I have come back from a firm that repacks desktop hard disks at several sites. It wants a machine that turns a boxed disk over and puts a tamper seal on its left and right top edges, each folded down the side. Today people do this by hand, and the seals sit crooked. The firm would take 20 machines a year.

**What goes through it**
- Cartons 140 mm wide, 102 mm long and 26 mm high, up to 1 kg.
- Most arrive upside down and are loaded by hand at the back. Some arrive right way up from a bench on the right and must join without being turned.
- Five cartons a minute. The operator takes each finished one at the front.
- Seals 30 x 50 mm, the 50 along the edge, on rolls 30 wide and 220 across with 76 mm cores. At least 8 mm must hold on the top and 15 mm on the side, within 1.5 mm of the right place.
- Each carton's code is read and its face checked before sealing. A bad one halts the machine.

**Where it stands**
- Dry packing hall, one shift, standing operators: cartons handled 1000 to 1200 mm above the floor.
- At most 1350 mm wide, 1250 deep and 2000 high, with everything that sticks out.
- Two people roll it between lines, so 160 kg at most. Floors are up to 15 mm out of level.
- 230 V single phase, 500 W; air at 5 bar, 6 at most.

**People**
- An emergency stop or power cut must not let a half-turned carton swing back.
- Rolls are changed without tools.
- Electrical equipment to EN 60204-1.

**Money**
They expect a build cost of about 12,000 euro each, parts and labour. Their own fitters will maintain it, so they want parts they can order anywhere.

---

**What the brief asks of the mechanics**

1. **Load cases.** Four matter: two 1 kg cartons on the same side of the turnover device; a carton jammed at the exit with full air behind it; a head pressing a seal at full reach; and the machine rolling over a sill. Five cartons a minute leave 12 s each.

**Turning a carton without gripping it**

2. **A six-pocket wheel.** A clamp on a swinging arm would also turn the carton, but it must grip, release and swing back empty. The wheel takes a carton at the rear and delivers it inverted at the front after three 60° steps, while the next is loaded. It is 256 mm across, with pockets 36 mm high for the 26 mm carton.

3. **Wheel drive.** Two cartons 60° apart, with centres 121 mm from the axis, ask 2 × 9.81 × 0.121 × cos 30° = 2.1 N m. A 0.7 s step of about 0.05 kg m² at 10.5 rad/s² adds 0.5. The stepper, set to half current, gives 0.63 × 10 × 0.9 = 5.7 N m holding through its planetary gearbox, and an estimated 4 running. More current would only pinch harder: the rim now pushes with 5.7 / 0.128 = 45 N. A spring-applied 4 N m brake inside the drum holds the 2.1 N m when power goes.

**One lane, standing on one plate**

4. **Frame.** A welded frame needs a jig and machining after welding, which 20 a year do not repay. I use 40 x 40 aluminium profile, 740 x 700 mm in plan. A 9.53 mm table lies between lower and upper posts, and the lane and both label feeders stand on it.

5. **Belt lane.** The belt top is at 1093 mm. The 104 rpm gear motor drives a 44 mm roller one to one: 104/60 × π × 46 = 250 mm/s. Its 2.9 N m gives 126 N at the belt; three cartons at a friction of 0.4 need 12 N. Two jack screws stretch and track the belt.

6. **Squaring the carton.** The wheel's side plates leave the carton free sideways, so a 79 N air locator pushes it against a fence. Guides 141.3 mm apart then keep it straight. The fence's back is a ramp, over which cartons from the right slide onto the belt unturned.

**Two seals at once**

7. **Two feeders and two heads.** One head for both edges would have to cross the lane for every carton. Each side therefore has its own reel, draw roller and peel edge. Every head move has two fixed ends, so air cylinders do it; electric axes would spend the budget on positions nobody needs. The strokes are 100 mm left and 75 mm right.

8. **Head stiffness.** The press pushes with 39 N, 167 mm from the cylinder's face. Two 12 mm rods, free over 106 mm, let the cups rise about 0.14 mm by bending, against the 2 mm of stroke left after contact; bearing play must still be added.

9. **Folding with the belt's own motion.** A moving folder on each side would add two actuators. Fixed ploughs turn the overhang down as the carton passes, while a roller holds the seal's top with 10 N. A gripper under the lane then presses both sides with 160 N a jaw through polyurethane blocks 60 mm long.

**Getting out within the floor space**

10. **Sideways exit.** A longer lane would use up the depth, so a cylinder with 160 mm stroke pushes the carton along a deck across the front. It gives π/4 × 16² × 0.5 = 100 N. In a jam the 9.5 mm steel lever sees 100 × 97.5 / 84.8 = 115 MPa where it leaves its seat, or 139 at 6 bar, and 164 with the twist of a jam at the pusher's rear end; C45 yields at 340 or more.

11. **Rolling and standing.** Four plate castors carry the machine. Four more under the posts hang about 16 mm higher, and the front two catch it after about 5° of forward lean (16 mm over 170 mm). The shock of a sill on the overhanging rear foot plates is still to be worked out. Four M12 feet level it, with 22 mm of downward travel.

**Stopping, wiring and air**

12. **Stop circuit.** The emergency stop drops two contactors and a dump valve: the brake closes and the cylinders vent. Controls sit in a box under the table, with the valves on its top. Leads and tubes run under the table and rise through grommets and slots, with slack loops at the heads. Camera and code reader look at the carton before it is sealed.

**How the pieces are made, at 20 sets a year**

- Frame and track rails: 6063 profile, sawn and drilled in jigs; bolt heads sink to the slot's floor.
- Table, feeder walls and wheel side plates: 6061 plate, laser cut, with bearing seats bored on the mill.
- Most brackets, lugs, fingers and heads: 6061, milled mostly in two set-ups, so features lie on few faces.
- Fence, guides and pushers: milled acetal, because cartons rub on them.
- Decks, guards, shelf and fold brackets: folded 5052 sheet. Electrical boxes: folded DC01.
- Wheel: laser-cut discs and folded vanes, welded round a tube.
- Belt and draw rollers, wheel shaft: turned C45.
- Bought: motors, gearbox, brake, cylinders, valves, 6000 bearings, belts, castors, sensors, controls and screws.

**Order of assembly**

1. Lower frame, foot plates, castors and feet.
2. Table with upper posts; ejector, sensor boxes and fold flow controls beneath it.
3. Gripper, lane, rollers, belt and gear motor.
4. Fold station, diverter and both tracks; then lever and pusher.
5. Feeders and heads, built on the bench; locator.
6. Wheel unit on the rear rail, then shelf and motor.
7. Beam with stop, top rails, roof and lamp; then the camera, from the rear.
8. Operator panel, control box and air unit; then wires, tubes and label rolls.

For service, the lane belt is spliced in place, and the drive belt slides sideways off a flangeless pulley once its guard is off. The motor slides in slots to tension it.

**Check against the brief**

- Carton size and 1 kg: weight met by calculation on wheel torque, 2.6 N m needed against an estimated 4. The width has only 1.3 mm of play between the guides, so the firm must say how much its cartons vary.
- Both inlets: provided; the slide over the fence is to be tested.
- Five a minute: to be tested. Strokes, belt travel and creep add up to about 9 s for a carton alone on the lane.
- Seal cover: 11 mm on top and 19 on the side; 10 and 18 at the worst end of the guides' play. Met by geometry.
- Seal within 1.5 mm: to be tested. Guide play alone can take 1.0 mm.
- Code check: provided; reading to be tested. Halting on a bad code or face is for the controller's program, not written yet.
- Face check: view met by geometry; judging the face, glare included, to be tested. The camera hangs from the beam on a length of angle, with its lens 173 mm over the carton's middle. The wheel's pockets are 58 mm deep, so a carton that it still carries reaches at most 231 mm from its axis; the camera's light hangs 260 mm from it. A 3.6 mm lens on a sensor of 4.8 x 3.6 mm sees 173 × 4.8 / 3.6 = 231 mm by 173 × 3.6 / 3.6 = 173 mm, and the face is 140 x 102. The light ends level with the lens, clear of the view.
- Handling height: met, 1090 to 1094 mm.
- Size: met as drawn, 1200 of 1350 mm wide, about 1093 of 1250 deep, 1785 of 2000 high; the missing doors and rear panel must stay within the rest.
- Mass: about 125 kg estimated without guards; to be weighed with them.
- Floor 15 mm out of level: met if that is over the whole machine, which takes about 14 of the 22 mm. If the floor rises 15 mm between the feet, the rear castors, which reach 240 mm behind theirs, touch unless all 22 mm are used, which leaves no clearance. The firm must say which it is; the second needs feet with longer studs.
- Power: met by calculation, 240 / 0.88 + 230 × 0.45 = 376 W.
- Air: met by calculation; all working forces are taken at 5 bar.
- No swing-back: met, 4 N m against 2.1.
- Rolls without tools: met; the core pushes onto a foam grip, and a thumb opens the nip. A 220 mm roll clears the feeder walls by 18 mm.
- EN 60204-1: to be tested.
- Build cost: not costed; that must be done before release. Air axes, sawn profile, laser-cut plate and catalogue parts serve it.
- Parts to order anywhere: screws and bearings are to standard; second sources for the rest have yet to be found.

**Weak spots**

- The wheel hands over a carton with only 17 mm on the flat of the belt, so the pull-out needs testing.
- At the exit the carton coasts its last 5 mm; at 250 mm/s and a friction of 0.3 it can coast about 10. The deck needs a front stop, which isn't drawn.
- The exit deck holds one pushed carton, and a sensor blocks the diverter until it is taken.
- A jam at the pusher's middle twists its arm with 100 N × 21 mm = 2.1 N m, and one at its rear end with about 7, held only by set screws; the lever needs a cross pin at the arm and at its seat.

**A danger I do not accept**

- The sides are open for access while the heads push with 157 N. Before release they and the front, where the label rolls come out, need interlocked doors that open without tools, and the rear needs a panel; the risk assessment must set the carton openings, the one on the right included, so that no hand reaches the heads or gripper. The pusher's 100 N at the exit and the wheel's 45 N at the loading shelf are within reach too, and need a guard or a sensor that stops them. Still to be worked out are how the doors pass the infeed, the operator panel and the left head's cylinder, which ends flush with the frame; how the rear panel closes round the wheel, its motor and the code reader; and how the interlocks join the stop circuit. The model still lacks these doors and the rear panel.

design.py (build123d, millimetres) builds the pieces and their assembly, and ends with product, the parts list, where each made piece names the folder of its shop programs. Part 1 of 6:

FILE: design.py
"""Carton turnover and two-side seal labeller: profile frame, turnover wheel, belt lane, two label feeders with their heads
fold station, side gripper, diverter and two slide tracks. Cartons come in at the rear (+y), over the wheel or along the side infeed,
and leave at the front (-y) on the outfeed."""

import math
from collections import defaultdict
from contextlib import contextmanager
from functools import cache

from build123d import *


RIGHT, LEFT, BACK, FRONT, UP, DOWN = (Vector(v) for v in ((1, 0, 0), (-1, 0, 0), (0, 1, 0), (0, -1, 0), (0, 0, 1), (0, 0, -1)))
SIDES = {-1: "left", 1: "right"}

# Metric screws: coarse pitch, medium clearance hole (ISO 273), counterbore, and the heads of ISO 4762 and ISO 7380
PITCH = {3: 0.5, 4: 0.7, 5: 0.8, 6: 1, 8: 1.25, 12: 1.75}
CLEAR = {3: 3.4, 4: 4.5, 5: 5.5, 6: 6.6, 8: 9}
COUNTERBORE = {3: 6.5, 4: 8, 5: 10, 6: 11, 8: 14}
CAP_HEAD = {3: 5.5, 4: 7, 5: 8.5, 6: 10, 8: 13}
BUTTON_HEAD = {3: 5.7, 4: 7.6, 5: 9.5, 6: 10.5, 8: 14}
KEY = {3: 2.5, 4: 3, 5: 4, 6: 5, 8: 6}
SUNK_HEAD = 2.24  # diameters across the head of ISO 10642
LEAD_IN = 0.5  # chamfer on shaft ends and seats
CORNER_R = 4  # milled inside corners
CLINCH = {3: (4.2, 6.3, 1.5), 4: (5.4, 7.9, 2)}  # self-clinching nuts: hole in the sheet, body and its height

# T-slot profiles: 40 x 40 with slot 8, and 20 x 40 with slot 6
PROFILE, PROFILE_R, PROFILE_CORE, CORE_FACE = 40, 1.5, 6.8, 6.8
HALF = PROFILE / 2
SLOT_LIP, SMALL_LIP = 4.5, 1.6
SLOT_SHAPE = [(4.1, 20), (4.1, 15.5), (6.5, 15.5), (6.5, 18.2), (10.3, 18.2), (10.3, 11.7), (5.4, CORE_FACE)]  # half a slot: across, from the axis
SMALL_SLOT_SHAPE = [(3.1, 10), (3.1, 8.4), (5.5, 8.4), (5.5, 6.5), (2.9, 3.9)]
SMALL_VOID = [(8.4, 3), (6, 3), (2.8, 6.2)]
CORNER_VOID, CORNER_VOID_AT, SMALL_CORE, SMALL_W = 6.4, 15.1, 4.2, 20
END_THREAD = 23  # depth of the M8 thread in a profile's end
END_CAP_T = 3
COVER_STRIP_L, COVER_STRIP_WALL, COVER_STRIP_BARB = 40, 0.8, 0.4  # closes the outer slot at the foot of each post
BRACKET_LEG, BRACKET_W, BRACKET_T, BRACKET_HOLE = 40, 35, 5, 25  # cast corner brackets behind the posts

# Frame
FRAME_W = 740
FRAME_D = 700
POST_X, POST_Y = FRAME_W / 2 - HALF, FRAME_D / 2 - HALF
CROSS_RAIL, SIDE_RAIL = FRAME_W - 2 * PROFILE, FRAME_D - 2 * PROFILE
TABLE_Z, TABLE_T, LOWER_POST, UPPER_POST, ROOF_T = 993, 9.53, 860, 412, 8
ROOF_SLEEVE, ROOF_WASHER = (6.4, 12, 3), (6.4, 18, 1.6)  # the screws clamp steel, and the acrylic is free to grow
UNDER_Z = TABLE_Z - TABLE_T
BASE_Z = UNDER_Z - LOWER_POST
RAIL_LEVELS = (HALF, 180, LOWER_POST - HALF)  # above the posts' lower ends
FOOT_RAIL_Z, MID_RAIL_Z, TABLE_RAIL_Z = (BASE_Z + level for level in RAIL_LEVELS)
TOP_RAIL_Z = TABLE_Z + UPPER_POST + HALF
ROOF_Z = TOP_RAIL_Z + HALF + ROOF_T
BEAM_Y, BEAM_Z = 105, 1302
BEARER_YS = (-40, 270)  # two rails under the control box
TABLE_SCREWS = [(x, y) for x in (-230, 230) for y in (-POST_Y, POST_Y)] + [(x, y) for x in (-POST_X, POST_X) for y in (-120, 120)]
ROOF_SCREWS = [(x, y) for x in (-POST_X, POST_X) for y in (-250, 0, 250)]

# Castors and feet; places are for the rear right corner
FOOT_PLATE_T, FOOT_PLATE_X, FOOT_PLATE_Y, FOOT_PLATE_NOTCH = 12.7, 224, 120, 52
FOOT_PLATE_SCREWS = [(243, POST_Y), (293, POST_Y), (POST_X, 275), (POST_X, 185), (POST_X, 140)]
FOOT_AT, FOOT_D, FOOT_STUD, FOOT_TOP, FOOT_HOLE = (344, 230), 60, 12, 146, 14  # the stud runs up through the bottom rail: 22 mm down and 50 up
CASTOR_X, CASTOR_PLATE, CASTOR_HOLES = 279, (92, 65, 3), (74, 46)
CASTOR_YS = {-1: 160, 1: 445}  # front and rear: each swings clear of the foot and the corner castor, and the rear pair stands under the overhanging wheel
CASTOR_PAD, CASTOR_PAD_FLARE = (98, 72), 30  # the rear foot plate's end, which carries its castor
CASTOR_WHEEL_D, CASTOR_WHEEL_W, CASTOR_DROP, CASTOR_TRAIL = 75, 32, 72.5, 25
STEM_DROP, STEM_TRAIL, STEM_L = 69.5, 28, 12
CASTOR_TURNS = {(-1, -1): 0, (-1, 1): -90, (1, -1): 90, (1, 1): 180}  # the way each wheel trails
STEM_TURNS = {(-1, -1): 225, (-1, 1): 115, (1, -1): 255, (1, 1): 45}

# Carton and stations along the lane
CARTON_W, CARTON_L, CARTON_H = 140, 102, 26
POCKET_Y, LOCATE_Y, LABEL_Y, FOLD_Y, GRIP_Y, DIVERT_Y = 299, 195, 100, -5, -105, -401
OVERTRAVEL = 2  # locator, cups, rollers and jaws meet the carton this far before their strokes end

# Lane
BELT_Z, BELT_W, BELT_T = 1093, 150, 2
CARTON_TOP = BELT_Z + CARTON_H
ROLLER_D, ROLLER_W, HEAD_Y, TAIL_Y = 44, 154, -345, 265
TAKE_UP = 5  # the tail roller can be set so far each way, to stretch the belt and make it track
CROWN, CROWN_L = 0.3, 35  # the rollers' ends fall away, so that the belt keeps to the middle
LANE_Z = BELT_Z - BELT_T - ROLLER_D / 2
LANE_X = 88  # middle of a side profile
LANE_OUT = LANE_X + SMALL_W / 2
LANE_SLOTS = (-10, 10)  # heights of its side slots
LANE_FROM, LANE_TO = HEAD_Y + 10, TAIL_Y - TAKE_UP - 7
BED_T, BED_FROM, BED_TO = 1.9, HEAD_Y + 24, TAIL_Y - 24
BED_Z = LANE_Z + HALF + BED_T
DATUM_X, GUIDE_PLAY = CARTON_W / 2 + 0.3, 0.7  # the face of fence and right guide; the left guide is set so much further out
GUIDE_Y, GUIDE_TOP, GUIDE_FLARE, GUIDE_SCREW_IN, GUIDE_SLOT = (-72, 125), 1098.5, (5, 25), 12, 8  # low rails on both sides, from the labels to past the ploughs
GUIDE_UNDER, GUIDE_FOOT_X = BELT_Z + 1.4, ROLLER_W / 2 + 2  # guides and fence reach over the belt's edge
FENCE_Y, FENCE_TOP, FENCE_FLARE, FENCE_SCREW_YS = (140, 275), 1099.5, (12, 50), (160, 215)  # the locator squares the carton against it
FENCE_RAMP_X, FENCE_RAMP_LOW = (96, 131), 1093.5  # cartons from the side infeed ride over its back
GUIDE_AT = [(x, y) for x in (-LANE_X, LANE_X) for y in (GUIDE_Y[0] + GUIDE_SCREW_IN, GUIDE_Y[1] - GUIDE_SCREW_IN)]
FENCE_AT = [(LANE_X, y) for y in FENCE_SCREW_YS]
BED_AT = [(x, y) for x in (-LANE_X, LANE_X) for y in (-308, -180)]
BED_SCREWS = BED_AT + GUIDE_AT + FENCE_AT
LEG_YS, LEG_L, LEG_HOLES = (-260, 150), 40, (-10, 10)
LEG_H = LANE_Z - HALF - TABLE_Z
LUG_T, LUG_TAIL, LUG_SCREWS = 11, 34, 25
JACK_L, JACK_H, JACK_GAP, JACK_SCREW = 12, 36, TAKE_UP + 2, 30  # a block ahead of each tail lug, whose screw pushes it back
EYE_BODY, EYE_HOLES, EYE_HOLE_AT, EYE_BEAM = (20, 11, 31), (-12.7, 12.7), 3, 5
EYE_BRACKET, EYE_BRACKET_SCREWS, EYE_BRACKET_DROP = (LUG_T, 34, 29), (-7, 7), 21  # thickness, length, height; its screws lie so far below the sensor
EYE_YS = {"stop eye": LABEL_Y - CARTON_L / 2 + 6, "gripper eye": GRIP_Y - CARTON_L / 2 + 1, "lane end eye": HEAD_Y + 53}  # beams across the lane
BEARING_BORE, BEARING_D, BEARING_W, BEARING_SHOULDER, SHAFT_SHOULDER = 10, 26, 8, 21, 13  # ball bearing 6000
JOURNAL, SHAFT_END = BEARING_BORE + 0.01, BEARING_BORE - 0.02  # k6 under the bearings, and a slip fit beyond them
BEARING_SEAT, BEARING_FLOAT = BEARING_D + 0.01, 0.15  # H7: the outer rings slide, and each has this end float
DRIVE_END = 130  # the head roller's journal ends here

# Lane drive: 40 W gear motor, frame 90, and an XL belt over two pulleys of 16 teeth
XL = dict(pitch=5.08, width=9.5, back=1, tooth=1.25, line=0.25)
LANE_TEETH, LANE_BELT_TEETH, LANE_BELT_X = 16, 94, 124.5
GEAR_FRAME, GEAR_L, GEAR_MOTOR_D, GEAR_MOTOR_L, GEAR_OFFSET, GEAR_CIRCLE, GEAR_SHAFT, GEAR_SHAFT_L = 90, 73, 88, 96, 18, 104, 12, 36
GEAR_X, GEAR_Z, SEAT_T, SEAT_SCREWS = 153, 906, 10, (-20, 20)
LANE_CENTRES = (LANE_BELT_TEETH - LANE_TEETH) * XL["pitch"] / 2
GEAR_Y = HEAD_Y + math.sqrt(LANE_CENTRES**2 - (LANE_Z - GEAR_Z) ** 2)
GEAR_HOLES = [(i * GEAR_CIRCLE / 8**0.5, GEAR_OFFSET + j * GEAR_CIRCLE / 8**0.5) for i in SIDES for j in SIDES]  # from the shaft
GEAR_LEADS = {"gear motor earth": -5.5, "gear motor": 0, "gear motor tacho": 5.5}  # along its outlet
COVER_X, COVER_Y, COVER_Z, COVER_SCREW_Y = (110, 132), (-368, -272), (1013, 1088.5), -285  # guard over the upper pulley

# Slide tracks of two rails under a deck: the side infeed behind the right upright, and the outfeed across the lane's end
TRACK_Z, SHEET_T, SKIRT = 1071, 1.52, 23
INFEED_RISE = 1.5  # a carton steps down from the infeed to the belt, and from the belt to the outfeed
DECK_Z, STUB_H = TRACK_Z + HALF + SHEET_T, TRACK_Z + INFEED_RISE - HALF - TABLE_Z
INFEED_X, INFEED_GAUGE = (FENCE_RAMP_X[1] + 2, 750 - END_CAP_T), 66
INFEED_YS = (LOCATE_Y - INFEED_GAUGE / 2, LOCATE_Y + INFEED_GAUGE / 2)
OUTFEED_X, OUTFEED_YS, OUTFEED_BOLT_X = (-327, 325), (-393, -451), 315
DECK_NOSE_Y, DECK_LIP, DECK_SLOT_W, DECK_SLOT_SPARE = HEAD_Y - 14, 16, 12, 30  # the deck begins 2 mm from the belt and ends in a lip; the lever's slot has room for a finger at each end
FULL_EYE_X, FULL_EYE_WINDOW = -150, (20, 12)  # a sensor under the deck holds the diverter until the last carton is taken
OUTFEED_ARM_T, OUTFEED_ARM_H, OUTFEED_TONGUE, OUTFEED_SPACER_W = 25, 38, (8, 2), 20  # each arm's tongue stands in the post's slot

# Turnover wheel: six pockets, turned by a NEMA 23 stepper through a planetary gearbox, and held by a brake inside its drum
WHEEL_Y, WHEEL_Z, WHEEL_D, WHEEL_FROM, WHEEL_TO = 420, 1108, 256, -102, 70
POCKETS, POCKET_W, WHEEL_CORE_D, WHEEL_CORE_WALL, WHEEL_DISC_T = 6, 36, 139.7, 3, 6.35
VANE_L = WHEEL_TO - WHEEL_FROM - 2 * WHEEL_DISC_T
VANE_LAND = 4  # two vanes meet at a welded seam
VENT_D, VENT_AT, DISC_OPENING = 6.5, 98, 120  # vents too small for a finger; the left disc is open round the brake
WHEEL_HUB_X, WHEEL_HUB_T, WHEEL_HUB_D = -54, 12.7, WHEEL_CORE_D - 2 * WHEEL_CORE_WALL - 0.2  # keyed plate inside the core
WHEEL_SHAFT_D, WHEEL_BORE, WHEEL_SHAFT_FROM, WHEEL_SHAFT_TO = 12.7, 12.73, -132, 110  # bright bar
KEY_L, KEY_SUNK, KEY_TOP = 16, {3: 1.8, 4: 2.5}, 8.2  # parallel keys of DIN 6885
CLIP_GROOVE, CLIP_W, CLIP_T = 11.9, 1.1, 0.9  # half-inch retaining rings of ASME B18.27
CHEEK_XS, CHEEK_T = {-1: -106, 1: 73}, 12  # inner faces of the side plates
CHEEK_OUTLINE = [(-70, -163), (-20, -163), (200, -50), (200, 0), (130, 25), (-102, 25), (-102, -50), (-70, -100)]  # y and z from the axis
CHEEK_FOOT_L, CHEEK_FOOT_T, CHEEK_FOOT_H, CHEEK_FOOT_HOLES, CHEEK_SCREWS = 50, 16, 38, (10, 40), (-10.5, 10.5)
SHELF_Y, SHELF_SKIRT, SHELF_SCREWS = (WHEEL_D / 2 + 4, 200), 24, [(y, -33) for y in (145, 185)]  # loading shelf between the cheeks, level with the rear pocket
POCKET_EYE_AT, POCKET_EYE_HOLE = (78, -5), 10  # its beam is broken by a carton that is pushed home
BRAKE_D, BRAKE_L, BRAKE_BORE, BRAKE_HUB, BRAKE_FLANGE, BRAKE_CIRCLE, BRAKE_AIR = 87, 42.3, 12, (24, 18), 6, 72, 0.1
BRAKE_HOLES = [(BRAKE_CIRCLE / 2 * math.cos(a), BRAKE_CIRCLE / 2 * math.sin(a)) for a in map(math.radians, (30, 150, 270))]
BRAKE_LEAD, BRAKE_LEAD_AT, BRAKE_LEAD_X = Vector(0, -1, 0).rotate(Axis.X, 30), 53.5, 25  # the way its lead leaves, and where that passes the cheek
PLANETARY_D, PLANETARY_L, PLANETARY_OUTPUT = 52, 45, (20, 24)  # its hollow output sits on the shaft's end
KEYS = {"brake": (-91, BRAKE_BORE - 0.02, 4), "hub": (WHEEL_HUB_X + 1 + KEY_L / 2, WHEEL_SHAFT_D, 4), "gearbox": (99, SHAFT_END, 3)}  # middle, the shaft there, width
NEMA_23 = dict(side=56.4, length=56, holes=47.14, pilot=PLANETARY_D, caps=(10, 44))
NEMA_24 = dict(side=60, length=85, holes=50, pilot=36, shaft=24, caps=())
STEPPER_SHAFT, STEPPER_FLANGE = 8, 5
MOTOR_MOUNT_X, MOTOR_MOUNT_T, MOTOR_MOUNT_W, MOTOR_MOUNT_ZS = 123, 10, 60, (-88, 30)
STAY_ZS, STAY_H, STAY_W, STAY_HOLES = (-41.5, -79.5), 17, 44, (-13, 13)
TIMING_D, TIMING_T, TIMING_HUB, TIMING_L, TIMING_HOLES_AT, TIMING_X = 60, 2, 22, 12, 26, -119
FORK_SENSOR_AT, FORK_SENSOR_HOLES = 40, (-9.5, 9.5)

# Label feeders; u runs outward from the middle of the web
HEAD_STROKES = {-1: 100, 1: 75}
FEED_XS = {s: s * (74 + HEAD_STROKES[s]) for s in SIDES}
FEED_Z, FEED_BASE_T, FEED_BASE_U, FEED_BASE_Y = 1027, 12.7, (-30, 158), (-155, 140)
SPACER_US, SPACER_W, SPACER_Y, SPACER_SCREWS = (-16, 141), 28, (-85, 135), (-60, 122)
SPACER_H = FEED_Z - FEED_BASE_T - TABLE_Z
CABLE_SLOT_Y, CABLE_SLOT_L, CABLE_SLOT_W = 8, 36, 14  # through base, spacer and table
WEB_W, FEED_GAP, FEED_WALL_T, FEED_WALL_TOP, FEED_WALL_STEP, FEED_WALL_Y = 30, 34, 12, 1140, (56, 1115), (-125, 135)
FEED_WALL_SCREWS, FEED_WINDOW = (-100, 115), (30, 1066, 130, 42)
DRAW_Y, DRAW_Z, DRAW_D, DRAW_ENDS = -75, 1106, 50, (-45, 43)
NIP_D, NIP_W, NIP_SQUEEZE, IDLER_D, IDLER_L, IDLER_Y, AXLE_D = 20, 23, 0.3, 12, WEB_W + 0.3, -20, 7.938
NIP_Y, IDLER_Z = DRAW_Y - (DRAW_D + NIP_D) / 2 + NIP_SQUEEZE, CARTON_TOP + IDLER_D / 2 + 0.5
NIP_PIVOT_Z, NIP_LEVER_T, NIP_TOE, NIP_TOE_T, NIP_SPRING_AT, NIP_PIN = 1074.5, 14, 42, 8, 33, (8, 50)  # a spring under its toe closes the nip lever, and a thumb opens it
NIP_SPRING = dict(wire=1.4, outer=12, active_coils=14, free_length=59, fitted_length=NIP_PIVOT_Z - NIP_LEVER_T / 2 - FEED_Z)  # 43 N
NIP_OPENS = 4.9  # degrees, until the toe meets the pin inside the spring
LINER_Y, LINER_SLOT = DRAW_Y - DRAW_D / 2, (33, 12)
LABEL_L, LABEL_TAIL = 50, 2  # a label stops centred under the cups, its nose over the fibre and so much of its tail still on the liner
LABEL_DROP = 1  # it steps down from the peel plate to the release sheet
PEEL_Y, PEEL_T, PEEL_NOSE, PEEL_EDGE, PEEL_SCREWS = (-8, LABEL_Y - LABEL_L / 2 + LABEL_TAIL), 8, 18, 1, (4, 42)
LABEL_TABLE_Y, LABEL_TABLE_T, LABEL_SHEET_T, LABEL_TABLE_SCREWS, FIBRE_Y = (PEEL_Y[1] + 3, 133), 16, 2, (90, 110), LABEL_Y + LABEL_L / 2
LABEL_TABLE_Z = CARTON_TOP - LABEL_DROP - LABEL_SHEET_T - LABEL_TABLE_T
MOTOR_PLATE_U, MOTOR_PLATE_T, MOTOR_PLATE_W, MOTOR_PLATE_TOP, MOTOR_PLATE_SCREWS = 57, 12, 72, 1160, (-14, 14)
MOTOR_FOOT_T, MOTOR_FOOT_SCREW_U = 13, 112
COUPLING_U, COUPLING_D, COUPLING_L, KNOB_U, KNOB_D, KNOB_L = 30.5, 25, 25.5, -31, 25, 14
REEL_Y, REEL_Z, REEL_D, CORE_D = -125, 1268, 220, 76  # label rolls on standard 76 mm cores
REEL_ARM_T, REEL_ARM_W, REEL_ARM_Z, REEL_ARM_SCREWS = 9.53, 40, (1132, 1283), [(-11, 1148), (11, 1148)]
SPINDLE_D, SPINDLE_COLLAR, SPINDLE_U = 12, 30, (-47, MOTOR_PLATE_U - REEL_ARM_T)
HUB_D, HUB_U, HUB_FLANGE, HUB_PLAY, DRAG_DISC_T = CORE_D - 0.4, (-44, 37), (100, 5), 0.1, 9
HUB_SHOULDER, HUB_RECESS = 82, (20, 16)  # the roll's core stops on the shoulder, in line with the web; the recess takes the drag spring
DRAG_T, DRAG_SQUEEZE, DRAG_SHIM = 3, 0.1, (12, 18, 1)  # the spring presses the hub on a felt washer at the spindle's collar: 0.1 N m
DRAG_SPRING = dict(wire=1.4, outer=17, active_coils=5, free_length=28, fitted_length=HUB_U[0] + HUB_RECESS[1] - DRAG_SHIM[2] - SPINDLE_U[0])  # 20 N
STRIP, STRIP_PROUD, STRIP_WIDER = (66, 8, 3), 1.2, 0.2  # the slot of the foam strip that grips a roll's core, and what the strip has more

# Heads, drawn out over the lane; x runs outward from the lane's middle
HEAD_Z, HEAD_PLANE = 1234, LABEL_Y - 15
UPRIGHT_U, UPRIGHT_W, UPRIGHT_T, UPRIGHT_TOP, UPRIGHT_FEET = 59, 80, 12, 1263, (12, 68)
RIB_T, RIB_D, RIB_TOP, RIB_SCREWS, RIB_FOOT = 12, 40, 1178, (1075, 1110), 26
GUIDED_H, GUIDED_T, GUIDED_DEAD, GUIDED_RODS, GUIDED_GAP, GUIDED_PLATE = 83, 36, 37, 27, 6, (10, 30, 81)
GUIDED_HOLES, CARRIER_SCREWS = [(x, z) for x in (16, 60) for z in (-14, 14)], (-14, 14)
CARRIER_X, CARRIER_H, CARRIER_T, CARRIER_WINDOW = (23, 117), 78, 10, (65, 107, 58)
SLIDE_X, SLIDE_Z, SLIDE_T, SLIDE_HOLES, SLIDE_PORTS = (21, 60), (-45, 46), 20, [(32, -9), (55, -9), (32, 19)], (-19, 19)
PRESS_STROKE, SLIDE_TABLE_X, SLIDE_TABLE_T, SLIDE_SCREWS, SLIDE_SWITCH_X = 40, (12, 57), 9, (36, 50), 43.5
CUP_X, CUP_YS, CUP_H, SUCTION_X, SUCTION_L, SUCTION_T, GALLERY_Z = 66, (-12, 0, 12), 8.5, (30, 72), 50, 10, 6
SUCTION_Z = CARTON_TOP - OVERTRAVEL + PRESS_STROKE + CUP_H

# Fold station
FOLD_BRACKET_T, FOLD_BRACKET_R, FOLD_BRACKET_W, FOLD_BRACKET_Z, FOLD_BRACKET_IN = 4.76, 6, 44, (1051, 1187), 54
FOLD_BRACKET_SCREWS = [(-12, LANE_SLOTS[0]), (12, LANE_SLOTS[1])]
FOLD_STROKE, FOLD_PIN_X, PIN_CYLINDER_Z, PIN_CYLINDER_L = 15, 85, 1180, 26  # the cylinder stands right over the roller, and a dowel keeps the fork from turning
FOLD_PLATE_X, FOLD_PLATE_W, FOLD_PLATE_Z, FOLD_PLATE_T, FORK_SCREWS = (49, 91), 20, 1157, 6, (-11, 11)
FORK_X, FORK_W, FORK_T, FORK_Z, FORK_GAP, FORK_THROAT = 65, 32, 20, 1127, 16, 1148
PRESS_ROLLER_D, PRESS_ROLLER_W, PRESS_PIN = 28, 11, 4
PRESS_ROLLER_Z = CARTON_TOP - OVERTRAVEL + PRESS_ROLLER_D / 2
PLOUGH_W, PLOUGH_ANGLE, PLOUGH_SCREWS, PLOUGH_SCREW_Z = 25.5, 13, (-9, 9), 1119
PLOUGH_OUTLINE = [(45, 1126), (-45, 1126), (-45, 1100), (-22, 1100), (45, 1123)]

GRIPPER_BODY, GRIPPER_BARREL, GRIPPER_SCREWS, JAW_X, JAW_H, JAW_STROKE, JAW_SCREWS = (90, 40, 34), (56, 40, 48), (-37, 37), (6, 36), 8, 11, (14, 28)
FINGER_W, FINGER_FOOT_T, FINGER_BACK, FINGER_ARM, PRESS_BLOCK_T = 20, 8, (99.5, 106.5), (1099, 1117), 8
PRESS_BLOCK_L, PRESS_PLATE_T, PRESS_PLATE_SCREWS = 60, 6, (-5, 5)  # longer than the seal
FINGER_Z, PRESS_BLOCK_X = TABLE_Z + GRIPPER_BODY[2] + JAW_H, CARTON_W / 2 - OVERTRAVEL

# Twin-rod cylinders of stop and locator
TWIN_W, TWIN_T, TWIN_DEAD, TWIN_RODS, TWIN_PLATE, TWIN_HOLES, TWIN_HOLE_AT, TWIN_TAPS = 41, 17, 46, 12, (2, 12), (-17.5, 17.5), 22, (-4.5, 4.5)
STOP_STROKE, STOP_PIN_D, STOP_PIN_L, STOP_PIN_X, STOP_BAR, STOP_LIFT = 25, 6, 50, 19, (48, 16, 8), 3
STOP_Y = LABEL_Y - CARTON_L / 2 - STOP_PIN_D / 2
STOP_BAR_TOP = CARTON_TOP + STOP_LIFT + STOP_PIN_L
STOP_FACE_Z = STOP_BAR_TOP + TWIN_PLATE[1]
HANGER_T, HANGER_W, HANGER_FROM, HANGER_SCREWS = 8, 44, 1196, (-14, 14)
CENTRE_W, CENTRE_T, CENTRE_SHELF, CENTRE_SLOTS = 160, 8, (98, 63), (-63, 0, 63)
LOCATOR_STROKE, PUSH_BLOCK, PUSH_LEAD_IN = 40, (20, 50, 24), 6
LOCATOR_SEAT_X, LOCATOR_SEAT_Z, LOCATOR_SEAT_T, LOCATOR_SCREW_Z = (-226, -140), (1064, 1098), 12, 1074  # on the rear ends of the left feeder's walls
LOCATOR_EYE_AT = (-146, LOCATE_Y - CARTON_L / 2 + 2 + EYE_BEAM)
LOCATOR_FACE_X = DATUM_X - CARTON_W + OVERTRAVEL - LOCATOR_STROKE - PUSH_BLOCK[0] - TWIN_PLATE[1]
PUSH_GAP = -CARTON_W / 2 - LOCATOR_FACE_X - TWIN_PLATE[1] - PUSH_BLOCK[0]

# Diverter: a round cylinder 16 x 160 beside a guide rod, on an angle across the front rail
DIVERT_STROKE, DIVERT_Z, DIVERT_CYLINDER_Y, DIVERT_ROD_Y, LEVER_Y = 160, 999, -396, -364, sum(OUTFEED_YS) / 2
ANGLE_X, ANGLE_SECTION, ANGLE_SCREWS, ANGLE_R = (124, 286), (63.5, 38.1, 9.525), (145, 205, 265), 5
GUIDE_BLOCK_X, GUIDE_BLOCK_Y, GUIDE_BLOCK_TOP, NOSE_L, NOSE_Y = (128, 218), (-381, -353), 1011, 17, -410
NOSE_D, NOSE_FLANGE, NOSE_NUT = 16, 9, (24, 8)  # the cylinder is turned ports up, and held by its nut M16 x 1.5
GUIDE_BLOCK_SCREWS, BUSH = [(168, -376.5), (206, -376.5)], (10, 14, 10)
GUARD_X, GUARD_T, GUARD_FOOT, GUARD_SCREWS, GUARD_SLOT = (146, 357), 1.9, 22, [(175, DIVERT_CYLINDER_Y), (270, DIVERT_CYLINDER_Y)], 3
ROUND_L, ROUND_PORTS, BAND_SWITCHES, GUIDE_ROD_X = 212, (6, 206), (-50, -182), (93, 405)
LEVER_X, LEVER_D, LEVER_Z, LEVER_SEAT_X, LEVER_SEAT_Y, LEVER_SEAT_H = 100.5, 9.525, (988, 1135), (93, 114), (-432, -354), 22
LEVER_HOLE, LEVER_TAB_T, LEVER_NOTCH = 9.8, 8, 20  # the hole takes the coated lever; the tab takes the piston rod, whose nut lies in the notch
ARM_X, ARM_Y, ARM_Z = (88, 110), (-440, -364), (1102, 1119)
PUSHER_T, PUSHER_L, PUSHER_Z, PUSHER_SCREWS = 6, 100, (1097, 1118), [(-410, 1110.5), (-380, 1110.5)]
PUSHER_GAP = ARM_X[0] - PUSHER_T - CARTON_W / 2

# The camera, behind the beam, looks down on the middle of the carton at the locator; the scanner, on cross-clamped rods at the right wheel cheek, reads its rear face
CAMERA_SEAT_L, CAMERA_SEAT_T, CAMERA_SEAT_H, CAMERA_SEAT_SCREWS, CAMERA_SCREWS, CAMERA_BODY = 100, 10, 60, (35, 80), (15, 45), (22, 50, 77)
CAMERA_SEAT_DROP = 10  # from the beam's axis to the seat's lower edge, which is level with the lens; the light clears a carton that stands out of the wheel
LENS_Y, LENS_L, LIGHT_Y, SCANNER_TURN = -14, 8, 17, -50  # the lens is 173 above the carton, and its light ends level with it, clear of the view
CAMERA_AT = LOCATE_Y - LENS_Y - BEAM_Y - HALF  # from the beam's rear face
BOOM_Y, BOOM_Z, BOOM_D, BOOM_L, MAST_D, MAST_X, MAST_OFFSET, MAST_Z = 335, 1079, 19.05, 166, 12.7, 161, 19, (1044, 1101)
CLAMP_X, CLAMP_Y, CLAMP_H, CLAMP_SCREW_X, SCANNER_BODY = (141, 221), (-15, 31), 32, 201, (44, 28, 24)
BOOM_HOLE, MAST_HOLE = 19.5, 13  # they take the coated rods

# Operator panel with its box; buttons take 22.3 mm holes
PANEL_T, PANEL_Y, PANEL_Z, PANEL_SCREW_ZS = 4.76, (130, FRAME_D / 2), (1062, 1282), (1085, 1259)
SCREEN_AT, SCREEN_BEZEL, SCREEN_BODY, SCREEN_HOLES = (220, 1197), (104, 141, 9), (84, 126, 34), [(y, z) for y in (-47.5, 47.5) for z in (-55, 55)]
BUTTON_Z, BUTTON_YS, BUTTON_HOLE, BUTTON_TRAVEL = 1098, {"Emergency stop": 178, "Stop button": 222, "Start button": 264}, 22.3, 4
PANEL_BOX_Y, PANEL_BOX_Z, PANEL_BOX_D, PILLAR_D = (134, POST_Y - HALF), (1063, 1280), 120, 9.525
PILLARS = [(y, z) for y in (148, 288) for z in (1135, 1267)]
PANEL_DOOR_W, PANEL_HINGE_ZS, PANEL_LOCK_AT, PANEL_GROMMET = 78, (1110, 1249), (52, 34), (-285, 243)

# Control box; its own x runs to the front, y up and z out through the door
BOX_X, BOX_Y, BOX_W, BOX_H, BOX_D = -155, 118, 380, 497, 190
BOX_Z = MID_RAIL_Z + HALF
BOX_SCREW_XS, BOX_HINGES, DOOR_GAP, DOOR_RIM, LOCK_IN = (-300, -190), (-160, 160), 2.5, 14, 40
DOOR_FRAME_W, GASKET_W, GASKET_T = 12, 10, 6  # a frame welded inside the mouth carries the foam that the door shuts on
HINGE_L, HINGE_LEAF, HINGE_T, HINGE_HOLES, HINGE_HOLE_AT, KNUCKLE_D = 50, 17, 1.5, (-16, 16), 12, 6
LOCK_D, LOCK_DEEP, TONGUE_L, TONGUE_W, TONGUE_T = 19, 20, 36, 14, 2
TONGUE_RAMP = (5, 1.7)  # on both its edges, to draw the door onto the foam
BACKPLATE, BACKPLATE_T, STANDOFF_H, STANDOFFS = (340, 450), 1.9, 10, [(x, y) for x in (-155, 155) for y in (-210, 210)]
DIN_YS, DIN_L, DIN_SCREWS, DIN_H = (140, -10, -150), 320, (-150, 150), 7.5  # top-hat rail 35 of EN 60715
DEVICES = {  # rail, middle along it, width, height, depth
    "Stepper driver": [(0, x, 34, 118, 76) for x in (-120, -76, -32)], "Speed controller": [(0, 35, 60, 100, 90)], "Fibre amplifier": [(0, x, 10, 70, 35) for x in (82, 100)],
    "Ethernet switch": [(0, 135, 30, 100, 70)], "Controller": [(1, -72.5, 175, 100, 81)], "Safety relay": [(1, 39.5, 45, 99, 114)], "Contactor": [(1, x, 45, 77, 86) for x in (87, 134)],
    "Isolator": [(2, 120, 36, 82, 68)], "Breaker": [(2, 78, 36, 82, 68)], "Power supply": [(2, 15, 63, 125, 114)], "Terminal row": [(2, -85, 104, 48, 42)]}
ENTRY_AT, ENTRY_L, ENTRY_W, ENTRY_R, INLET_AT, INLET_HOLES = (-298.5, 260), 78, 41, 4, (-245, 20), (-20, 20)
ENTRY_LANES = [(x, y) for x in (13.5, 4.5, -4.5, -13.5) for y in range(-32, 33, 8)]
BOX_EARTH_AT, DOOR_EARTH_AT, TABLE_EARTH_AT, TAG_T, TAG_L = (-245, 75), (145, 60), (-240, 295), 0.8, 18  # bare of paint

# Air: valve bank on the control box, filter regulator on the front left post
MANIFOLD_X, MANIFOLD_Y, MANIFOLD_W, MANIFOLD_L, MANIFOLD_H, VALVE_PITCH, VALVE_H, VALVE_PORTS = -282, 72, 61, 283, 25, 23, 34, (-9, 9)
VALVES = ("diverter", "gripper", "right head", "right fold", "right press", "vacuum", "left fold", "stop", "left press", "left head", "locator")
ONE_WAY = ("right fold", "vacuum", "left fold")  # these have a 3/2 valve
MANIFOLD_SCREWS = [(x, y) for x in (-22, 22) for y in (-134, 134)]
AIR_AT, AIR_SCREW_ZS = (-416, -275, 998), (1005, 1020)
DUMP_Y, DUMP_BODY, DUMP_SCREWS, DUMP_INLET, DUMP_BRACKET_T = -150, (22, 35, 55), (48, 68), 18, 3  # under the left table rail
EJECTOR_BODY, EJECTOR_PORTS, HUB_BODY, HUB_PORTS = (100, 22, 26), 5, (170, 30, 22), 11
UNDER_TABLE = {"Vacuum ejector": (-45, 110, EJECTOR_BODY, EJECTOR_PORTS), "Rear sensor hub": (0, 270, HUB_BODY, HUB_PORTS), "Front sensor hub": (0, 0, HUB_BODY, HUB_PORTS)}
THROTTLE_L, THROTTLE_D, THROTTLE_SCREWS = 68, 10, [(x, 8.5) for x in (-7, 7)]
THROTTLE_XS = {"left fold": -215, "right fold": 60}  # an in-line flow control under the table for each fold cylinder
TABLE_GROMMETS = {"panel": PANEL_GROMMET, "left head": (-245, 158), "left fibre": (-174, 158), "left fold": (-124, 160), "locator": (-185, 255), "wheel home": (-132, 290),
                  "right press": (160, 168), "camera": (149, 290), "lamp": (316, 292), "diverter": (300, -296), "front eyes": (-131, -215)}
GROMMET_HOLE, GROMMET_BORE = 22, 17

# Tower lamp on a folding base
LAMP_AT, LAMP_BASE, LAMP_SCREWS, LAMP_PIVOT, LAMP_OFFSET, LAMP_D, LAMP_ZS = (287, 262), (72, 15), [(0, -28), (-28, 0), (0, 28)], 49, 19.5, 52, (134, 205, 268, 283)


# ---------------------------------------------------------------- features that many pieces share

LOW, HIGH = (Align.CENTER, Align.CENTER, Align.MIN), (Align.CENTER, Align.CENTER, Align.MAX)


def facing(point, way, across=None):
    """The place at a point whose z looks that way and whose x lies across."""
    return Location(Plane(origin=point, z_dir=way, x_dir=across))


def both(size):
    return (-size / 2, size / 2)


def middle(ends):
    return (ends[0] + ends[1]) / 2


def span(ends):
    return abs(ends[1] - ends[0])


def grid(x, y):
    return [(i * x / 2, j * y / 2) for i in SIDES for j in SIDES]


def block(x, y, z, mode=Mode.ADD):
    """A box between two values of x, y and z."""
    with Locations((middle(x), middle(y), middle(z))):
        Box(span(x), span(y), span(z), mode=mode)


def boss(points, way, d, length):
    with Locations(*[facing(p, way) for p in points]):
        Cylinder(d / 2, length, align=LOW)


def hexagon(point, way, flats, length, mode=Mode.ADD):
    with BuildSketch(Plane(origin=point, z_dir=way)) as sketch:
        RegularPolygon(flats / 2, 6, major_radius=False)
    extrude(sketch.sketch, amount=length, dir=way, mode=mode)


def bores(points, way, d, depth):
    """Round holes into the face that looks that way."""
    with Locations(*[facing(p, way) for p in points]):
        Cylinder(d / 2, depth, align=HIGH, mode=Mode.SUBTRACT)


def taps(points, way, d, depth):
    """Blind threads, drilled three pitches deeper than they are tapped."""
    bores(points, way, d, depth)
    bores(points, way, round(d - PITCH[d], 1), depth + 3 * PITCH[d])


def counterbores(points, way, d, depth, grip):
    """Holes for cap screws whose heads bear on a thickness of grip."""
    bores(points, way, CLEAR[d], depth)
    bores(points, way, COUNTERBORE[d], depth - grip)


def cones(points, way, d, mouth):
    with Locations(*[facing(p, way) for p in points]):
        Cone(d / 2, mouth / 2, (mouth - d) / 2, align=HIGH, mode=Mode.SUBTRACT)


def countersinks(points, way, d, depth):
    bores(points, way, CLEAR[d], depth)
    cones(points, way, CLEAR[d], SUNK_HEAD * d)


def slots(points, way, along, length, width, depth):
    for point in points:
        with BuildSketch(Plane(origin=point, z_dir=way, x_dir=along)) as sketch:
            SlotOverall(length, width)
        extrude(sketch.sketch, amount=depth, dir=-way, mode=Mode.SUBTRACT)


def window(point, way, along, length, width, radius, depth):
    with BuildSketch(Plane(origin=point, z_dir=way, x_dir=along)) as sketch:
        RectangleRounded(length, width, radius)
    extrude(sketch.sketch, amount=depth, dir=-way, mode=Mode.SUBTRACT)


def prism(plane, corners, ends, radii=None, mode=Mode.ADD):
    """A polygon drawn on a plane, between two distances from it; radii rounds corners by their number."""
    with BuildSketch() as sketch:
        Polygon(*corners, align=None)
        for number, radius in (radii or {}).items():
            fillet(sketch.vertices().sort_by_distance((*corners[number], 0))[0], radius)
    extrude(plane.offset(min(ends)) * sketch.sketch, amount=span(ends), dir=plane.z_dir, mode=mode)


def turned(outline, mode=Mode.ADD):
    """A body about z, from the (diameter, z) corners of its half section."""
    with BuildSketch(Plane.XZ) as sketch:
        Polygon(*[(d / 2, z) for d, z in outline], align=None)
    revolve(sketch.sketch, Axis.Z, mode=mode)


def shaft(steps, end):
    """A stepped shaft along z with chamfered ends, from the (diameter, z) at which each step begins."""
    (first, start), (last, _) = steps[0], steps[-1]
    corners = [corner for (before, _), (d, z) in zip(steps, steps[1:]) for corner in ((before, z), (d, z))]
    turned([(0, start), (first - 2 * LEAD_IN, start), (first, start + LEAD_IN), *corners, (last, end - LEAD_IN), (last - 2 * LEAD_IN, end), (0, end)])


def bearing_seat(point, way, thickness):
    bores([point], way, BEARING_SHOULDER, thickness)
    bores([point], way, BEARING_SEAT, BEARING_W + BEARING_FLOAT)
    cones([point], way, BEARING_SEAT, BEARING_SEAT + 2 * LEAD_IN)


def folded(x, y, t, walls, radius=None):
    """Sheet on z = 0 between two values of x and y, outside sizes, with walls [(way, height)] bent up at its edges, or down to a negative height."""
    inner = radius or t
    outer = inner + t
    walls = {tuple(way): height for way, height in walls}
    has = {way: tuple(v) in walls for way, v in zip("lrfb", (LEFT, RIGHT, FRONT, BACK))}
    flat_x, flat_y = (x[0] + outer * has["l"], x[1] - outer * has["r"]), (y[0] + outer * has["f"], y[1] - outer * has["b"])
    block(flat_x, flat_y, (0, t))
    close = inner - 0.15  # a wall reaches this far past its bend, to meet the next wall
    for way, height in walls.items():
        across, outward = (0, way[0]) if way[0] else (1, way[1])
        edge, run = (flat_x, flat_y)[across][outward > 0], (flat_y, flat_x)[across]
        centre, to_base = (outer, DOWN) if height > 0 else (-inner, UP)
        start, along = (Vector(edge, run[0], centre), BACK) if across == 0 else (Vector(run[0], edge, centre), RIGHT)
        side = Plane(origin=start, x_dir=way, z_dir=Vector(way).cross(to_base))
        with BuildSketch() as bend:
            Circle(outer)
            Circle(inner, mode=Mode.SUBTRACT)
            Rectangle(outer, outer, align=(Align.MIN, Align.MIN), mode=Mode.INTERSECT)
        extrude(side * bend.sketch, amount=span(run), dir=along)
        before, after = (walls.get(tuple(v), 0) * height > 0 for v in ((FRONT, BACK), (LEFT, RIGHT))[across])
        wall = [(edge + outward * inner, edge + outward * outer), (run[0] - close * before, run[1] + close * after)]
        block(wall[across], wall[1 - across], (centre, height))


def slot_face(shape):
    with BuildSketch() as sketch:
        Polygon(*shape[::-1], *[(-across, height) for across, height in shape], align=None)
    return sketch.sketch


@cache
def profile_section():
    slot = slot_face(SLOT_SHAPE)
    with BuildSketch() as section:
        RectangleRounded(PROFILE, PROFILE, PROFILE_R)
        with PolarLocations(0, 4):
            add(slot, mode=Mode.SUBTRACT)
        with GridLocations(2 * CORNER_VOID_AT, 2 * CORNER_VOID_AT, 2, 2):
            Rectangle(CORNER_VOID, CORNER_VOID, mode=Mode.SUBTRACT)
        Circle(PROFILE_CORE / 2, mode=Mode.SUBTRACT)
    return section.sketch


@cache
def lane_section():
    slot = slot_face(SMALL_SLOT_SHAPE)
    quarter = [*SMALL_VOID, *[(-x, y) for x, y in SMALL_VOID[::-1]]]
    with BuildSketch() as section:
        RectangleRounded(SMALL_W, PROFILE, PROFILE_R)
        with Locations(*[Location((0, y), turn) for y in LANE_SLOTS for turn in (90, -90, 0 if y > 0 else 180)]):
            add(slot, mode=Mode.SUBTRACT)
        with Locations(*[(0, y) for y in LANE_SLOTS]):
            Circle(SMALL_CORE / 2, mode=Mode.SUBTRACT)
        Polygon(*quarter, *[(-x, -y) for x, y in quarter], align=None, mode=Mode.SUBTRACT)
    return section.sketch


def profile(length, start=0, end=0, bolts=()):
    """Frame profile along z: M8 threads so deep in its ends, and bolts sunk from +x into the member that butts against -x."""
    extrude(profile_section(), amount=length, dir=UP)
    for z, way, depth in ((0, DOWN, start), (length, UP, end)):
        if depth:
            bores([(0, 0, z)], way, 8, depth)
    if bolts:
        counterbores([(HALF, 0, z) for z in bolts], RIGHT, 8, PROFILE, HALF + CORE_FACE)


# ---------------------------------------------------------------- frame

def make_lower_post():
    with BuildPart() as post:
        profile(LOWER_POST, start=STEM_L + 2, bolts=RAIL_LEVELS)
    return post.part


@cache
def make_upper_post():
    with BuildPart() as post:
        profile(UPPER_POST, END_THREAD, END_THREAD)
    return post.part


@cache
def make_cross_rail():
    with BuildPart() as rail:
        profile(CROSS_RAIL, END_THREAD, END_THREAD)
    return rail.part


def make_side_rail():
    with BuildPart() as rail:
        profile(SIDE_RAIL)
    return rail.part


def make_foot_rail():
    with BuildPart() as rail:
        profile(SIDE_RAIL)
        bores([(FOOT_AT[0] - POST_X, HALF, SIDE_RAIL / 2 + y) for y in both(2 * FOOT_AT[1])], BACK, FOOT_HOLE, PROFILE)
    return rail.part


def make_bearer_rail():
    with BuildPart() as rail:
        profile(SIDE_RAIL, bolts=[SIDE_RAIL / 2 + y for y in BEARER_YS])
    return rail.part


def make_beam_rail():
    with BuildPart() as rail:
        profile(SIDE_RAIL, bolts=[SIDE_RAIL / 2 + BEAM_Y])
    return rail.part


def make_top_side_rail():
    with BuildPart() as rail:
        profile(SIDE_RAIL + PROFILE, bolts=[HALF])
    return rail.part


def make_top_rear_rail():
    with BuildPart() as rail:
        profile(FRAME_W, bolts=[HALF, FRAME_W - HALF])
    return rail.part


def make_foot_plate(end):
    edge_x, edge_y = FRAME_W / 2, FRAME_D / 2
    notch_x, notch_y = edge_x - FOOT_PLATE_NOTCH, edge_y - FOOT_PLATE_NOTCH
    corners = [(FOOT_PLATE_X, FOOT_PLATE_Y), (edge_x, FOOT_PLATE_Y), (edge_x, notch_y), (notch_x, notch_y), (notch_x, edge_y), (FOOT_PLATE_X, edge_y)]
    radii = {0: 10, 3: 14}
    if end > 0:
        pad_x, pad_y = CASTOR_X + CASTOR_PAD[0] / 2, CASTOR_YS[end] + CASTOR_PAD[1] / 2
        corners[5:] = [(pad_x, edge_y + CASTOR_PAD_FLARE), (pad_x, pad_y), (FOOT_PLATE_X, pad_y)]
        radii.update(dict.fromkeys(range(4, 8), 10))
    top = lambda points: [(x - POST_X, y - POST_Y, FOOT_PLATE_T / 2) for x, y in points]
    with BuildPart() as plate:
        prism(Plane.XY, [(x - POST_X, y - POST_Y) for x, y in corners], both(FOOT_PLATE_T), radii)
        bores(top(FOOT_PLATE_SCREWS), UP, CLEAR[6], FOOT_PLATE_T)
        bores(top([FOOT_AT]), UP, FOOT_STUD, FOOT_PLATE_T)
        bores(top([(CASTOR_X + x, CASTOR_YS[end] + y) for x, y in grid(*CASTOR_HOLES)]), UP, 8, FOOT_PLATE_T)
    return plate.part


def make_table():
    top = lambda points: [(x, y, 0) for x, y in points]
    with BuildPart() as table:
        block(both(FRAME_W), both(FRAME_D), (-TABLE_T, 0))
        countersinks(top(TABLE_SCREWS), UP, 6, TABLE_T)
        countersinks([(x, y, -TABLE_T) for x, y in grid(2 * POST_X, 2 * POST_Y) + [(POST_X, y) for y in INFEED_YS]], DOWN, 8, TABLE_T)
        bores(top((s * LANE_X, y + dy) for s in SIDES for y in LEG_YS for dy in LEG_HOLES), UP, CLEAR[5], TABLE_T)
        window((0, GRIP_Y, 0), UP, RIGHT, GRIPPER_BARREL[0] + 2, GRIPPER_BARREL[1] + 2, 2, TABLE_T)
        bores(top((x, GRIP_Y) for x in GRIPPER_SCREWS), UP, CLEAR[5], TABLE_T)
        for s, x in FEED_XS.items():
            bores(top((x + s * u, y) for u in SPACER_US for y in SPACER_SCREWS), UP, CLEAR[6], TABLE_T)
            slots(top([(x + s * SPACER_US[1], CABLE_SLOT_Y)]), UP, BACK, CABLE_SLOT_L, CABLE_SLOT_W, TABLE_T)
            window((x, LINER_Y, 0), UP, RIGHT, *LINER_SLOT, 2, TABLE_T)
        slots(top((GEAR_X - SEAT_T / 2, GEAR_Y + y) for y in SEAT_SCREWS), UP, BACK, 20, 7, TABLE_T)  # the motor slides here to tighten its belt
        window((LANE_BELT_X, middle((HEAD_Y, GEAR_Y)) + 2, 0), UP, BACK, 64, 16, CORNER_R, TABLE_T)
        bores(top(TABLE_GROMMETS.values()), UP, GROMMET_HOLE, TABLE_T)
        bores(top([TABLE_EARTH_AT]), UP, 4, TABLE_T)
        for x, y, (length, _, _), _ in UNDER_TABLE.values():
            bores(top((x + dx, y) for dx in both(length - 12)), UP, 4, TABLE_T)
        bores(top((x + dx, y + dy) for x, y in throttle_places().values() for dx, dy in THROTTLE_SCREWS), UP, 3, TABLE_T)
    return table.part


def make_roof():
    with BuildPart() as roof:
        block(both(FRAME_W), both(FRAME_D), (-ROOF_T, 0))
        bores([(x, y, 0) for x, y in ROOF_SCREWS], UP, ROOF_SLEEVE[1] + 1.5, ROOF_T)
        bores([(x, y, 0) for x, y in ROOF_SCREWS], UP, ROOF_WASHER[1] + 2, ROOF_T - ROOF_SLEEVE[2])
        bores([(LAMP_AT[0] + x, LAMP_AT[1] + y, 0) for x, y in LAMP_SCREWS], UP, 5, ROOF_T)
        bores([(*LAMP_AT, 0)], UP, 14, ROOF_T)
    return roof.part


# ---------------------------------------------------------------- lane and tracks

def make_lane_profile():
    with BuildPart() as rail:
        extrude(lane_section(), amount=LANE_TO - LANE_FROM, dir=UP)
    return rail.part


def make_lane_leg():
    with BuildPart() as leg:
        block(both(SMALL_W), both(LEG_L), (0, LEG_H))
        bores([(0, y, LEG_H) for y in LEG_HOLES], UP, CLEAR[5], LEG_H)
    return leg.part


def make_lane_bed():
    with BuildPart() as bed:
        block(both(2 * LANE_OUT), (BED_FROM, BED_TO), (-BED_T, 0))
        fillet(bed.edges().filter_by(Axis.Z), 3)
        bores([(x, y, 0) for x, y in BED_SCREWS], UP, CLEAR[5], BED_T)
    return bed.part

def make_guide_rail():
    face, edge, (front, rear), (wide, long) = DATUM_X - LANE_X, GUIDE_SLOT, both(span(GUIDE_Y)), GUIDE_FLARE
    with BuildPart() as rail:
        prism(Plane.XY, [(face + wide, front), (edge, front), (edge, rear), (face + wide, rear), (face, rear - long), (face, front + long)], (0, GUIDE_TOP - BED_Z))
        block((face, GUIDE_FOOT_X - LANE_X), (front, rear), (0, GUIDE_UNDER - BED_Z), Mode.SUBTRACT)
        slots([(0, y, 0) for y in both(span(GUIDE_Y) - 2 * GUIDE_SCREW_IN)], DOWN, RIGHT, GUIDE_SLOT, CLEAR[5], GUIDE_TOP - BED_Z)
    return rail.part


def make_locator_fence(ramp=True):
    (front, rear), (wide, long), (crest, foot), top = [y - LOCATE_Y for y in FENCE_Y], FENCE_FLARE, FENCE_RAMP_X, FENCE_TOP - BED_Z
    with BuildPart() as fence:
        prism(Plane.XY, [(DATUM_X, front), (foot, front), (foot, rear), (DATUM_X + wide, rear), (DATUM_X, rear - long)], (0, top))
        block((DATUM_X, GUIDE_FOOT_X), (front, rear), (0, GUIDE_UNDER - BED_Z), Mode.SUBTRACT)
        countersinks([(x, y - LOCATE_Y, top) for x, y in FENCE_AT], UP, 5, top)
        if ramp:
            prism(Plane.XZ, [(crest, top), (foot, FENCE_RAMP_LOW - BED_Z), (foot, top)], (-rear, -front), mode=Mode.SUBTRACT)
    return fence.part


def make_jack_block():
    with BuildPart() as jack:
        block((0, LUG_T), both(JACK_L), both(JACK_H))
        bores([(0, 0, z) for z in LANE_SLOTS], LEFT, CLEAR[5], LUG_T)
        bores([(LUG_T / 2, JACK_L / 2, 0)], BACK, 5, JACK_L)
    return jack.part


def make_sensor_bracket():
    thick, length, height = EYE_BRACKET
    with BuildPart() as bracket:
        block((-thick, 0), both(length), (-height, 0))
        bores([(0, y, -EYE_BRACKET_DROP) for y in EYE_BRACKET_SCREWS], RIGHT, CLEAR[5], thick)
        taps([(-thick / 2, y, 0) for y in EYE_HOLES], UP, 3, 7)
    return bracket.part


def make_pulley_guard():
    """Its outer face lies on z = 0, with x to the rear and y down."""
    top, depth = LANE_Z - COVER_Z[1], span(COVER_X) + SHEET_T
    with BuildPart() as guard:
        folded([y - HEAD_Y for y in COVER_Y], (top, LANE_Z - COVER_Z[0]), SHEET_T, [(way, depth) for way in (LEFT, RIGHT, FRONT)])
        bores([(COVER_SCREW_Y - HEAD_Y, z, 0) for z in LANE_SLOTS], DOWN, CLEAR[5], SHEET_T)
    return guard.part


def make_roller_lug():
    with BuildPart() as lug:
        prism(Plane.YZ, [(-HALF, -HALF), (LUG_TAIL, -HALF), (LUG_TAIL, HALF), (-HALF, HALF)], (0, LUG_T), {0: 15, 3: 15})
        bearing_seat((0, 0, 0), LEFT, LUG_T)
        bores([(0, LUG_SCREWS, z) for z in LANE_SLOTS], LEFT, CLEAR[5], LUG_T)
    return lug.part


def lane_roller(end):
    journal = LANE_OUT + BEARING_W
    with BuildPart() as roller:
        steps = [(JOURNAL, -journal), (SHAFT_SHOULDER, -LANE_OUT), (ROLLER_D, -ROLLER_W / 2), (SHAFT_SHOULDER, ROLLER_W / 2), (JOURNAL, LANE_OUT)]
        shaft(steps + [(SHAFT_END, journal)] * bool(end), end or journal)
        for s in SIDES:
            turned([(ROLLER_D, s * (ROLLER_W / 2 - CROWN_L)), (ROLLER_D + 2, s * ROLLER_W / 2), (ROLLER_D - 2 * CROWN, s * ROLLER_W / 2)], Mode.SUBTRACT)
    return roller.part


def make_head_roller():
    return lane_roller(DRIVE_END)


def make_tail_roller():
    return lane_roller(None)


def make_motor_seat():
    top = UNDER_Z - GEAR_Z
    with BuildPart() as seat:
        block((-SEAT_T, 0), both(GEAR_FRAME), (GEAR_OFFSET - GEAR_FRAME / 2, top))
        bores([(0, 0, 0)], RIGHT, 36.5, SEAT_T)
        bores([(0, y, z) for y, z in GEAR_HOLES], RIGHT, 6, SEAT_T)
        taps([(-SEAT_T / 2, y, top) for y in SEAT_SCREWS], UP, 6, 16)
    return seat.part


def make_infeed_rail():
    with BuildPart() as rail:
        profile(span(INFEED_X), bolts=[POST_X - INFEED_X[0]])
    return rail.part


def make_infeed_stub():
    with BuildPart() as stub:
        profile(STUB_H, END_THREAD, END_THREAD)
    return stub.part


def make_infeed_deck():
    with BuildPart() as deck:
        folded(INFEED_X, both(INFEED_GAUGE + PROFILE + 2 * SHEET_T + 1), SHEET_T, [(FRONT, SKIRT), (BACK, SKIRT)])
    return deck.part


def make_outfeed_rail():
    with BuildPart() as rail:
        profile(span(OUTFEED_X), bolts=[s * OUTFEED_BOLT_X - OUTFEED_X[0] for s in SIDES])
    return rail.part


def make_outfeed_spacer():
    length = span(OUTFEED_YS) - PROFILE
    with BuildPart() as spacer:
        block(both(OUTFEED_SPACER_W), both(length), both(OUTFEED_ARM_H))
        bores([(0, length / 2, 0)], BACK, CLEAR[8], length)
    return spacer.part


def make_outfeed_deck():
    """It is fitted upside down, so its y runs to the front from the rear rail."""
    rear, travel = OUTFEED_YS[0], (LEVER_X - DIVERT_STROKE, LEVER_X)
    with BuildPart() as deck:
        folded(OUTFEED_X, (rear - DECK_NOSE_Y, span(OUTFEED_YS) + HALF + SHEET_T), SHEET_T, [(BACK, SKIRT), (LEFT, -DECK_LIP)])
        slots([(middle(travel), rear - LEVER_Y, 0)], DOWN, RIGHT, DIVERT_STROKE + 2 * DECK_SLOT_SPARE, DECK_SLOT_W, SHEET_T)
        window((FULL_EYE_X, HALF + EYE_BODY[1] / 2, 0), DOWN, RIGHT, *FULL_EYE_WINDOW, 3, SHEET_T)
    return deck.part


def make_outfeed_arm():
    front, (wide, high) = OUTFEED_YS[0] + HALF + POST_Y, OUTFEED_TONGUE
    with BuildPart() as arm:
        block((-OUTFEED_ARM_T, 0), (front, 12), both(OUTFEED_ARM_H))
        block((0, high), both(wide), both(OUTFEED_ARM_H))
        bores([(high, 0, z) for z in LANE_SLOTS], RIGHT, CLEAR[6], OUTFEED_ARM_T + high)
        taps([(OUTFEED_BOLT_X - CROSS_RAIL / 2, front, 0)], FRONT, 8, 20)
    return arm.part


# ---------------------------------------------------------------- turnover wheel

def vane_path(inset):
    """Half of the wall between two pockets, inset from the outside: flank, bend, land, and rolled back up to the crown."""
    rim, bend, flank = WHEEL_D / 2, 2 * SHEET_T, POCKET_W / 2
    angle = math.asin((flank + bend) / math.hypot(rim - bend, VANE_LAND)) + math.atan2(VANE_LAND, rim - bend)
    out, along = Vector(math.cos(angle), math.sin(angle)), Vector(math.sin(angle), -math.cos(angle))
    centre, r = out * (rim - bend) + along * VANE_LAND, bend - inset
    points = [Vector(math.sqrt(WHEEL_CORE_D**2 / 4 - flank**2), flank + inset), centre + FRONT * r, centre + (FRONT + out).normalized() * r, centre + out * r, out * (rim - inset)]
    crown = Vector(rim - inset, 0).rotate(Axis.Z, 180 / POCKETS)
    with BuildLine() as path:
        Line(*points[0:2])
        ThreePointArc(*points[1:4])
        Line(*points[3:5])
        RadiusArc(points[4], crown, inset - rim)
    return path.edges(), points[0], crown


def make_wheel_vane():
    (outside, first, last), (inside, inner_first, inner_last) = vane_path(0), vane_path(SHEET_T)
    with BuildPart() as vane:
        with BuildSketch():
            with BuildLine():
                add([*outside, *inside])
                Line(first, inner_first)
                Line(last, inner_last)
            make_face()
        extrude(amount=VANE_L, dir=UP)
    return vane.part


def make_wheel_disc(bore):
    edges, first, crown = vane_path(0)
    with BuildSketch() as arm:
        with BuildLine():
            add(edges)
            Polyline(crown, (0, 0), first)
        make_face()
        mirror(about=Plane.XZ)
    with BuildPart() as disc:
        with BuildSketch():
            Circle(WHEEL_CORE_D / 2)
            with PolarLocations(0, POCKETS):
                add(arm.sketch)
            with PolarLocations(VENT_AT, POCKETS, 180 / POCKETS):
                Circle(VENT_D / 2, mode=Mode.SUBTRACT)
        extrude(amount=WHEEL_DISC_T, dir=UP)
        bores([(0, 0, 0)], DOWN, bore, WHEEL_DISC_T)
    return disc.part


def make_wheel_hub():
    with BuildPart() as hub:
        Cylinder(WHEEL_HUB_D / 2, WHEEL_HUB_T, align=LOW)
        Hole(WHEEL_BORE / 2)
        with PolarLocations(WHEEL_HUB_D / 3.2, POCKETS):
            Hole(15)
        block((0, KEY_TOP), both(KEYS["hub"][2]), (0, WHEEL_HUB_T), Mode.SUBTRACT)
    return hub.part


def make_wheel_core():
    with BuildPart() as core:
        Cylinder(WHEEL_CORE_D / 2, VANE_L, align=LOW)
        Cylinder(WHEEL_CORE_D / 2 - WHEEL_CORE_WALL, VANE_L, align=LOW, mode=Mode.SUBTRACT)
    return core.part


def make_wheel_shaft():
    body, left = WHEEL_SHAFT_D, CHEEK_XS[-1]
    with BuildPart() as axle:
        shaft([(SHAFT_END, WHEEL_SHAFT_FROM), (JOURNAL, left - BEARING_W), (KEYS["brake"][1], left), (body, left + BRAKE_FLANGE + BRAKE_HUB[1] + 1), (CLIP_GROOVE, WHEEL_HUB_X - CLIP_W),
               (body, WHEEL_HUB_X), (CLIP_GROOVE, WHEEL_TO), (body, WHEEL_TO + CLIP_W), (JOURNAL, CHEEK_XS[1]), (SHAFT_END, CHEEK_XS[1] + BEARING_W)], WHEEL_SHAFT_TO)
        for x, d, width in KEYS.values():
            slots([(d / 2, 0, x)], RIGHT, UP, KEY_L, width, KEY_SUNK[width])
    return axle.part
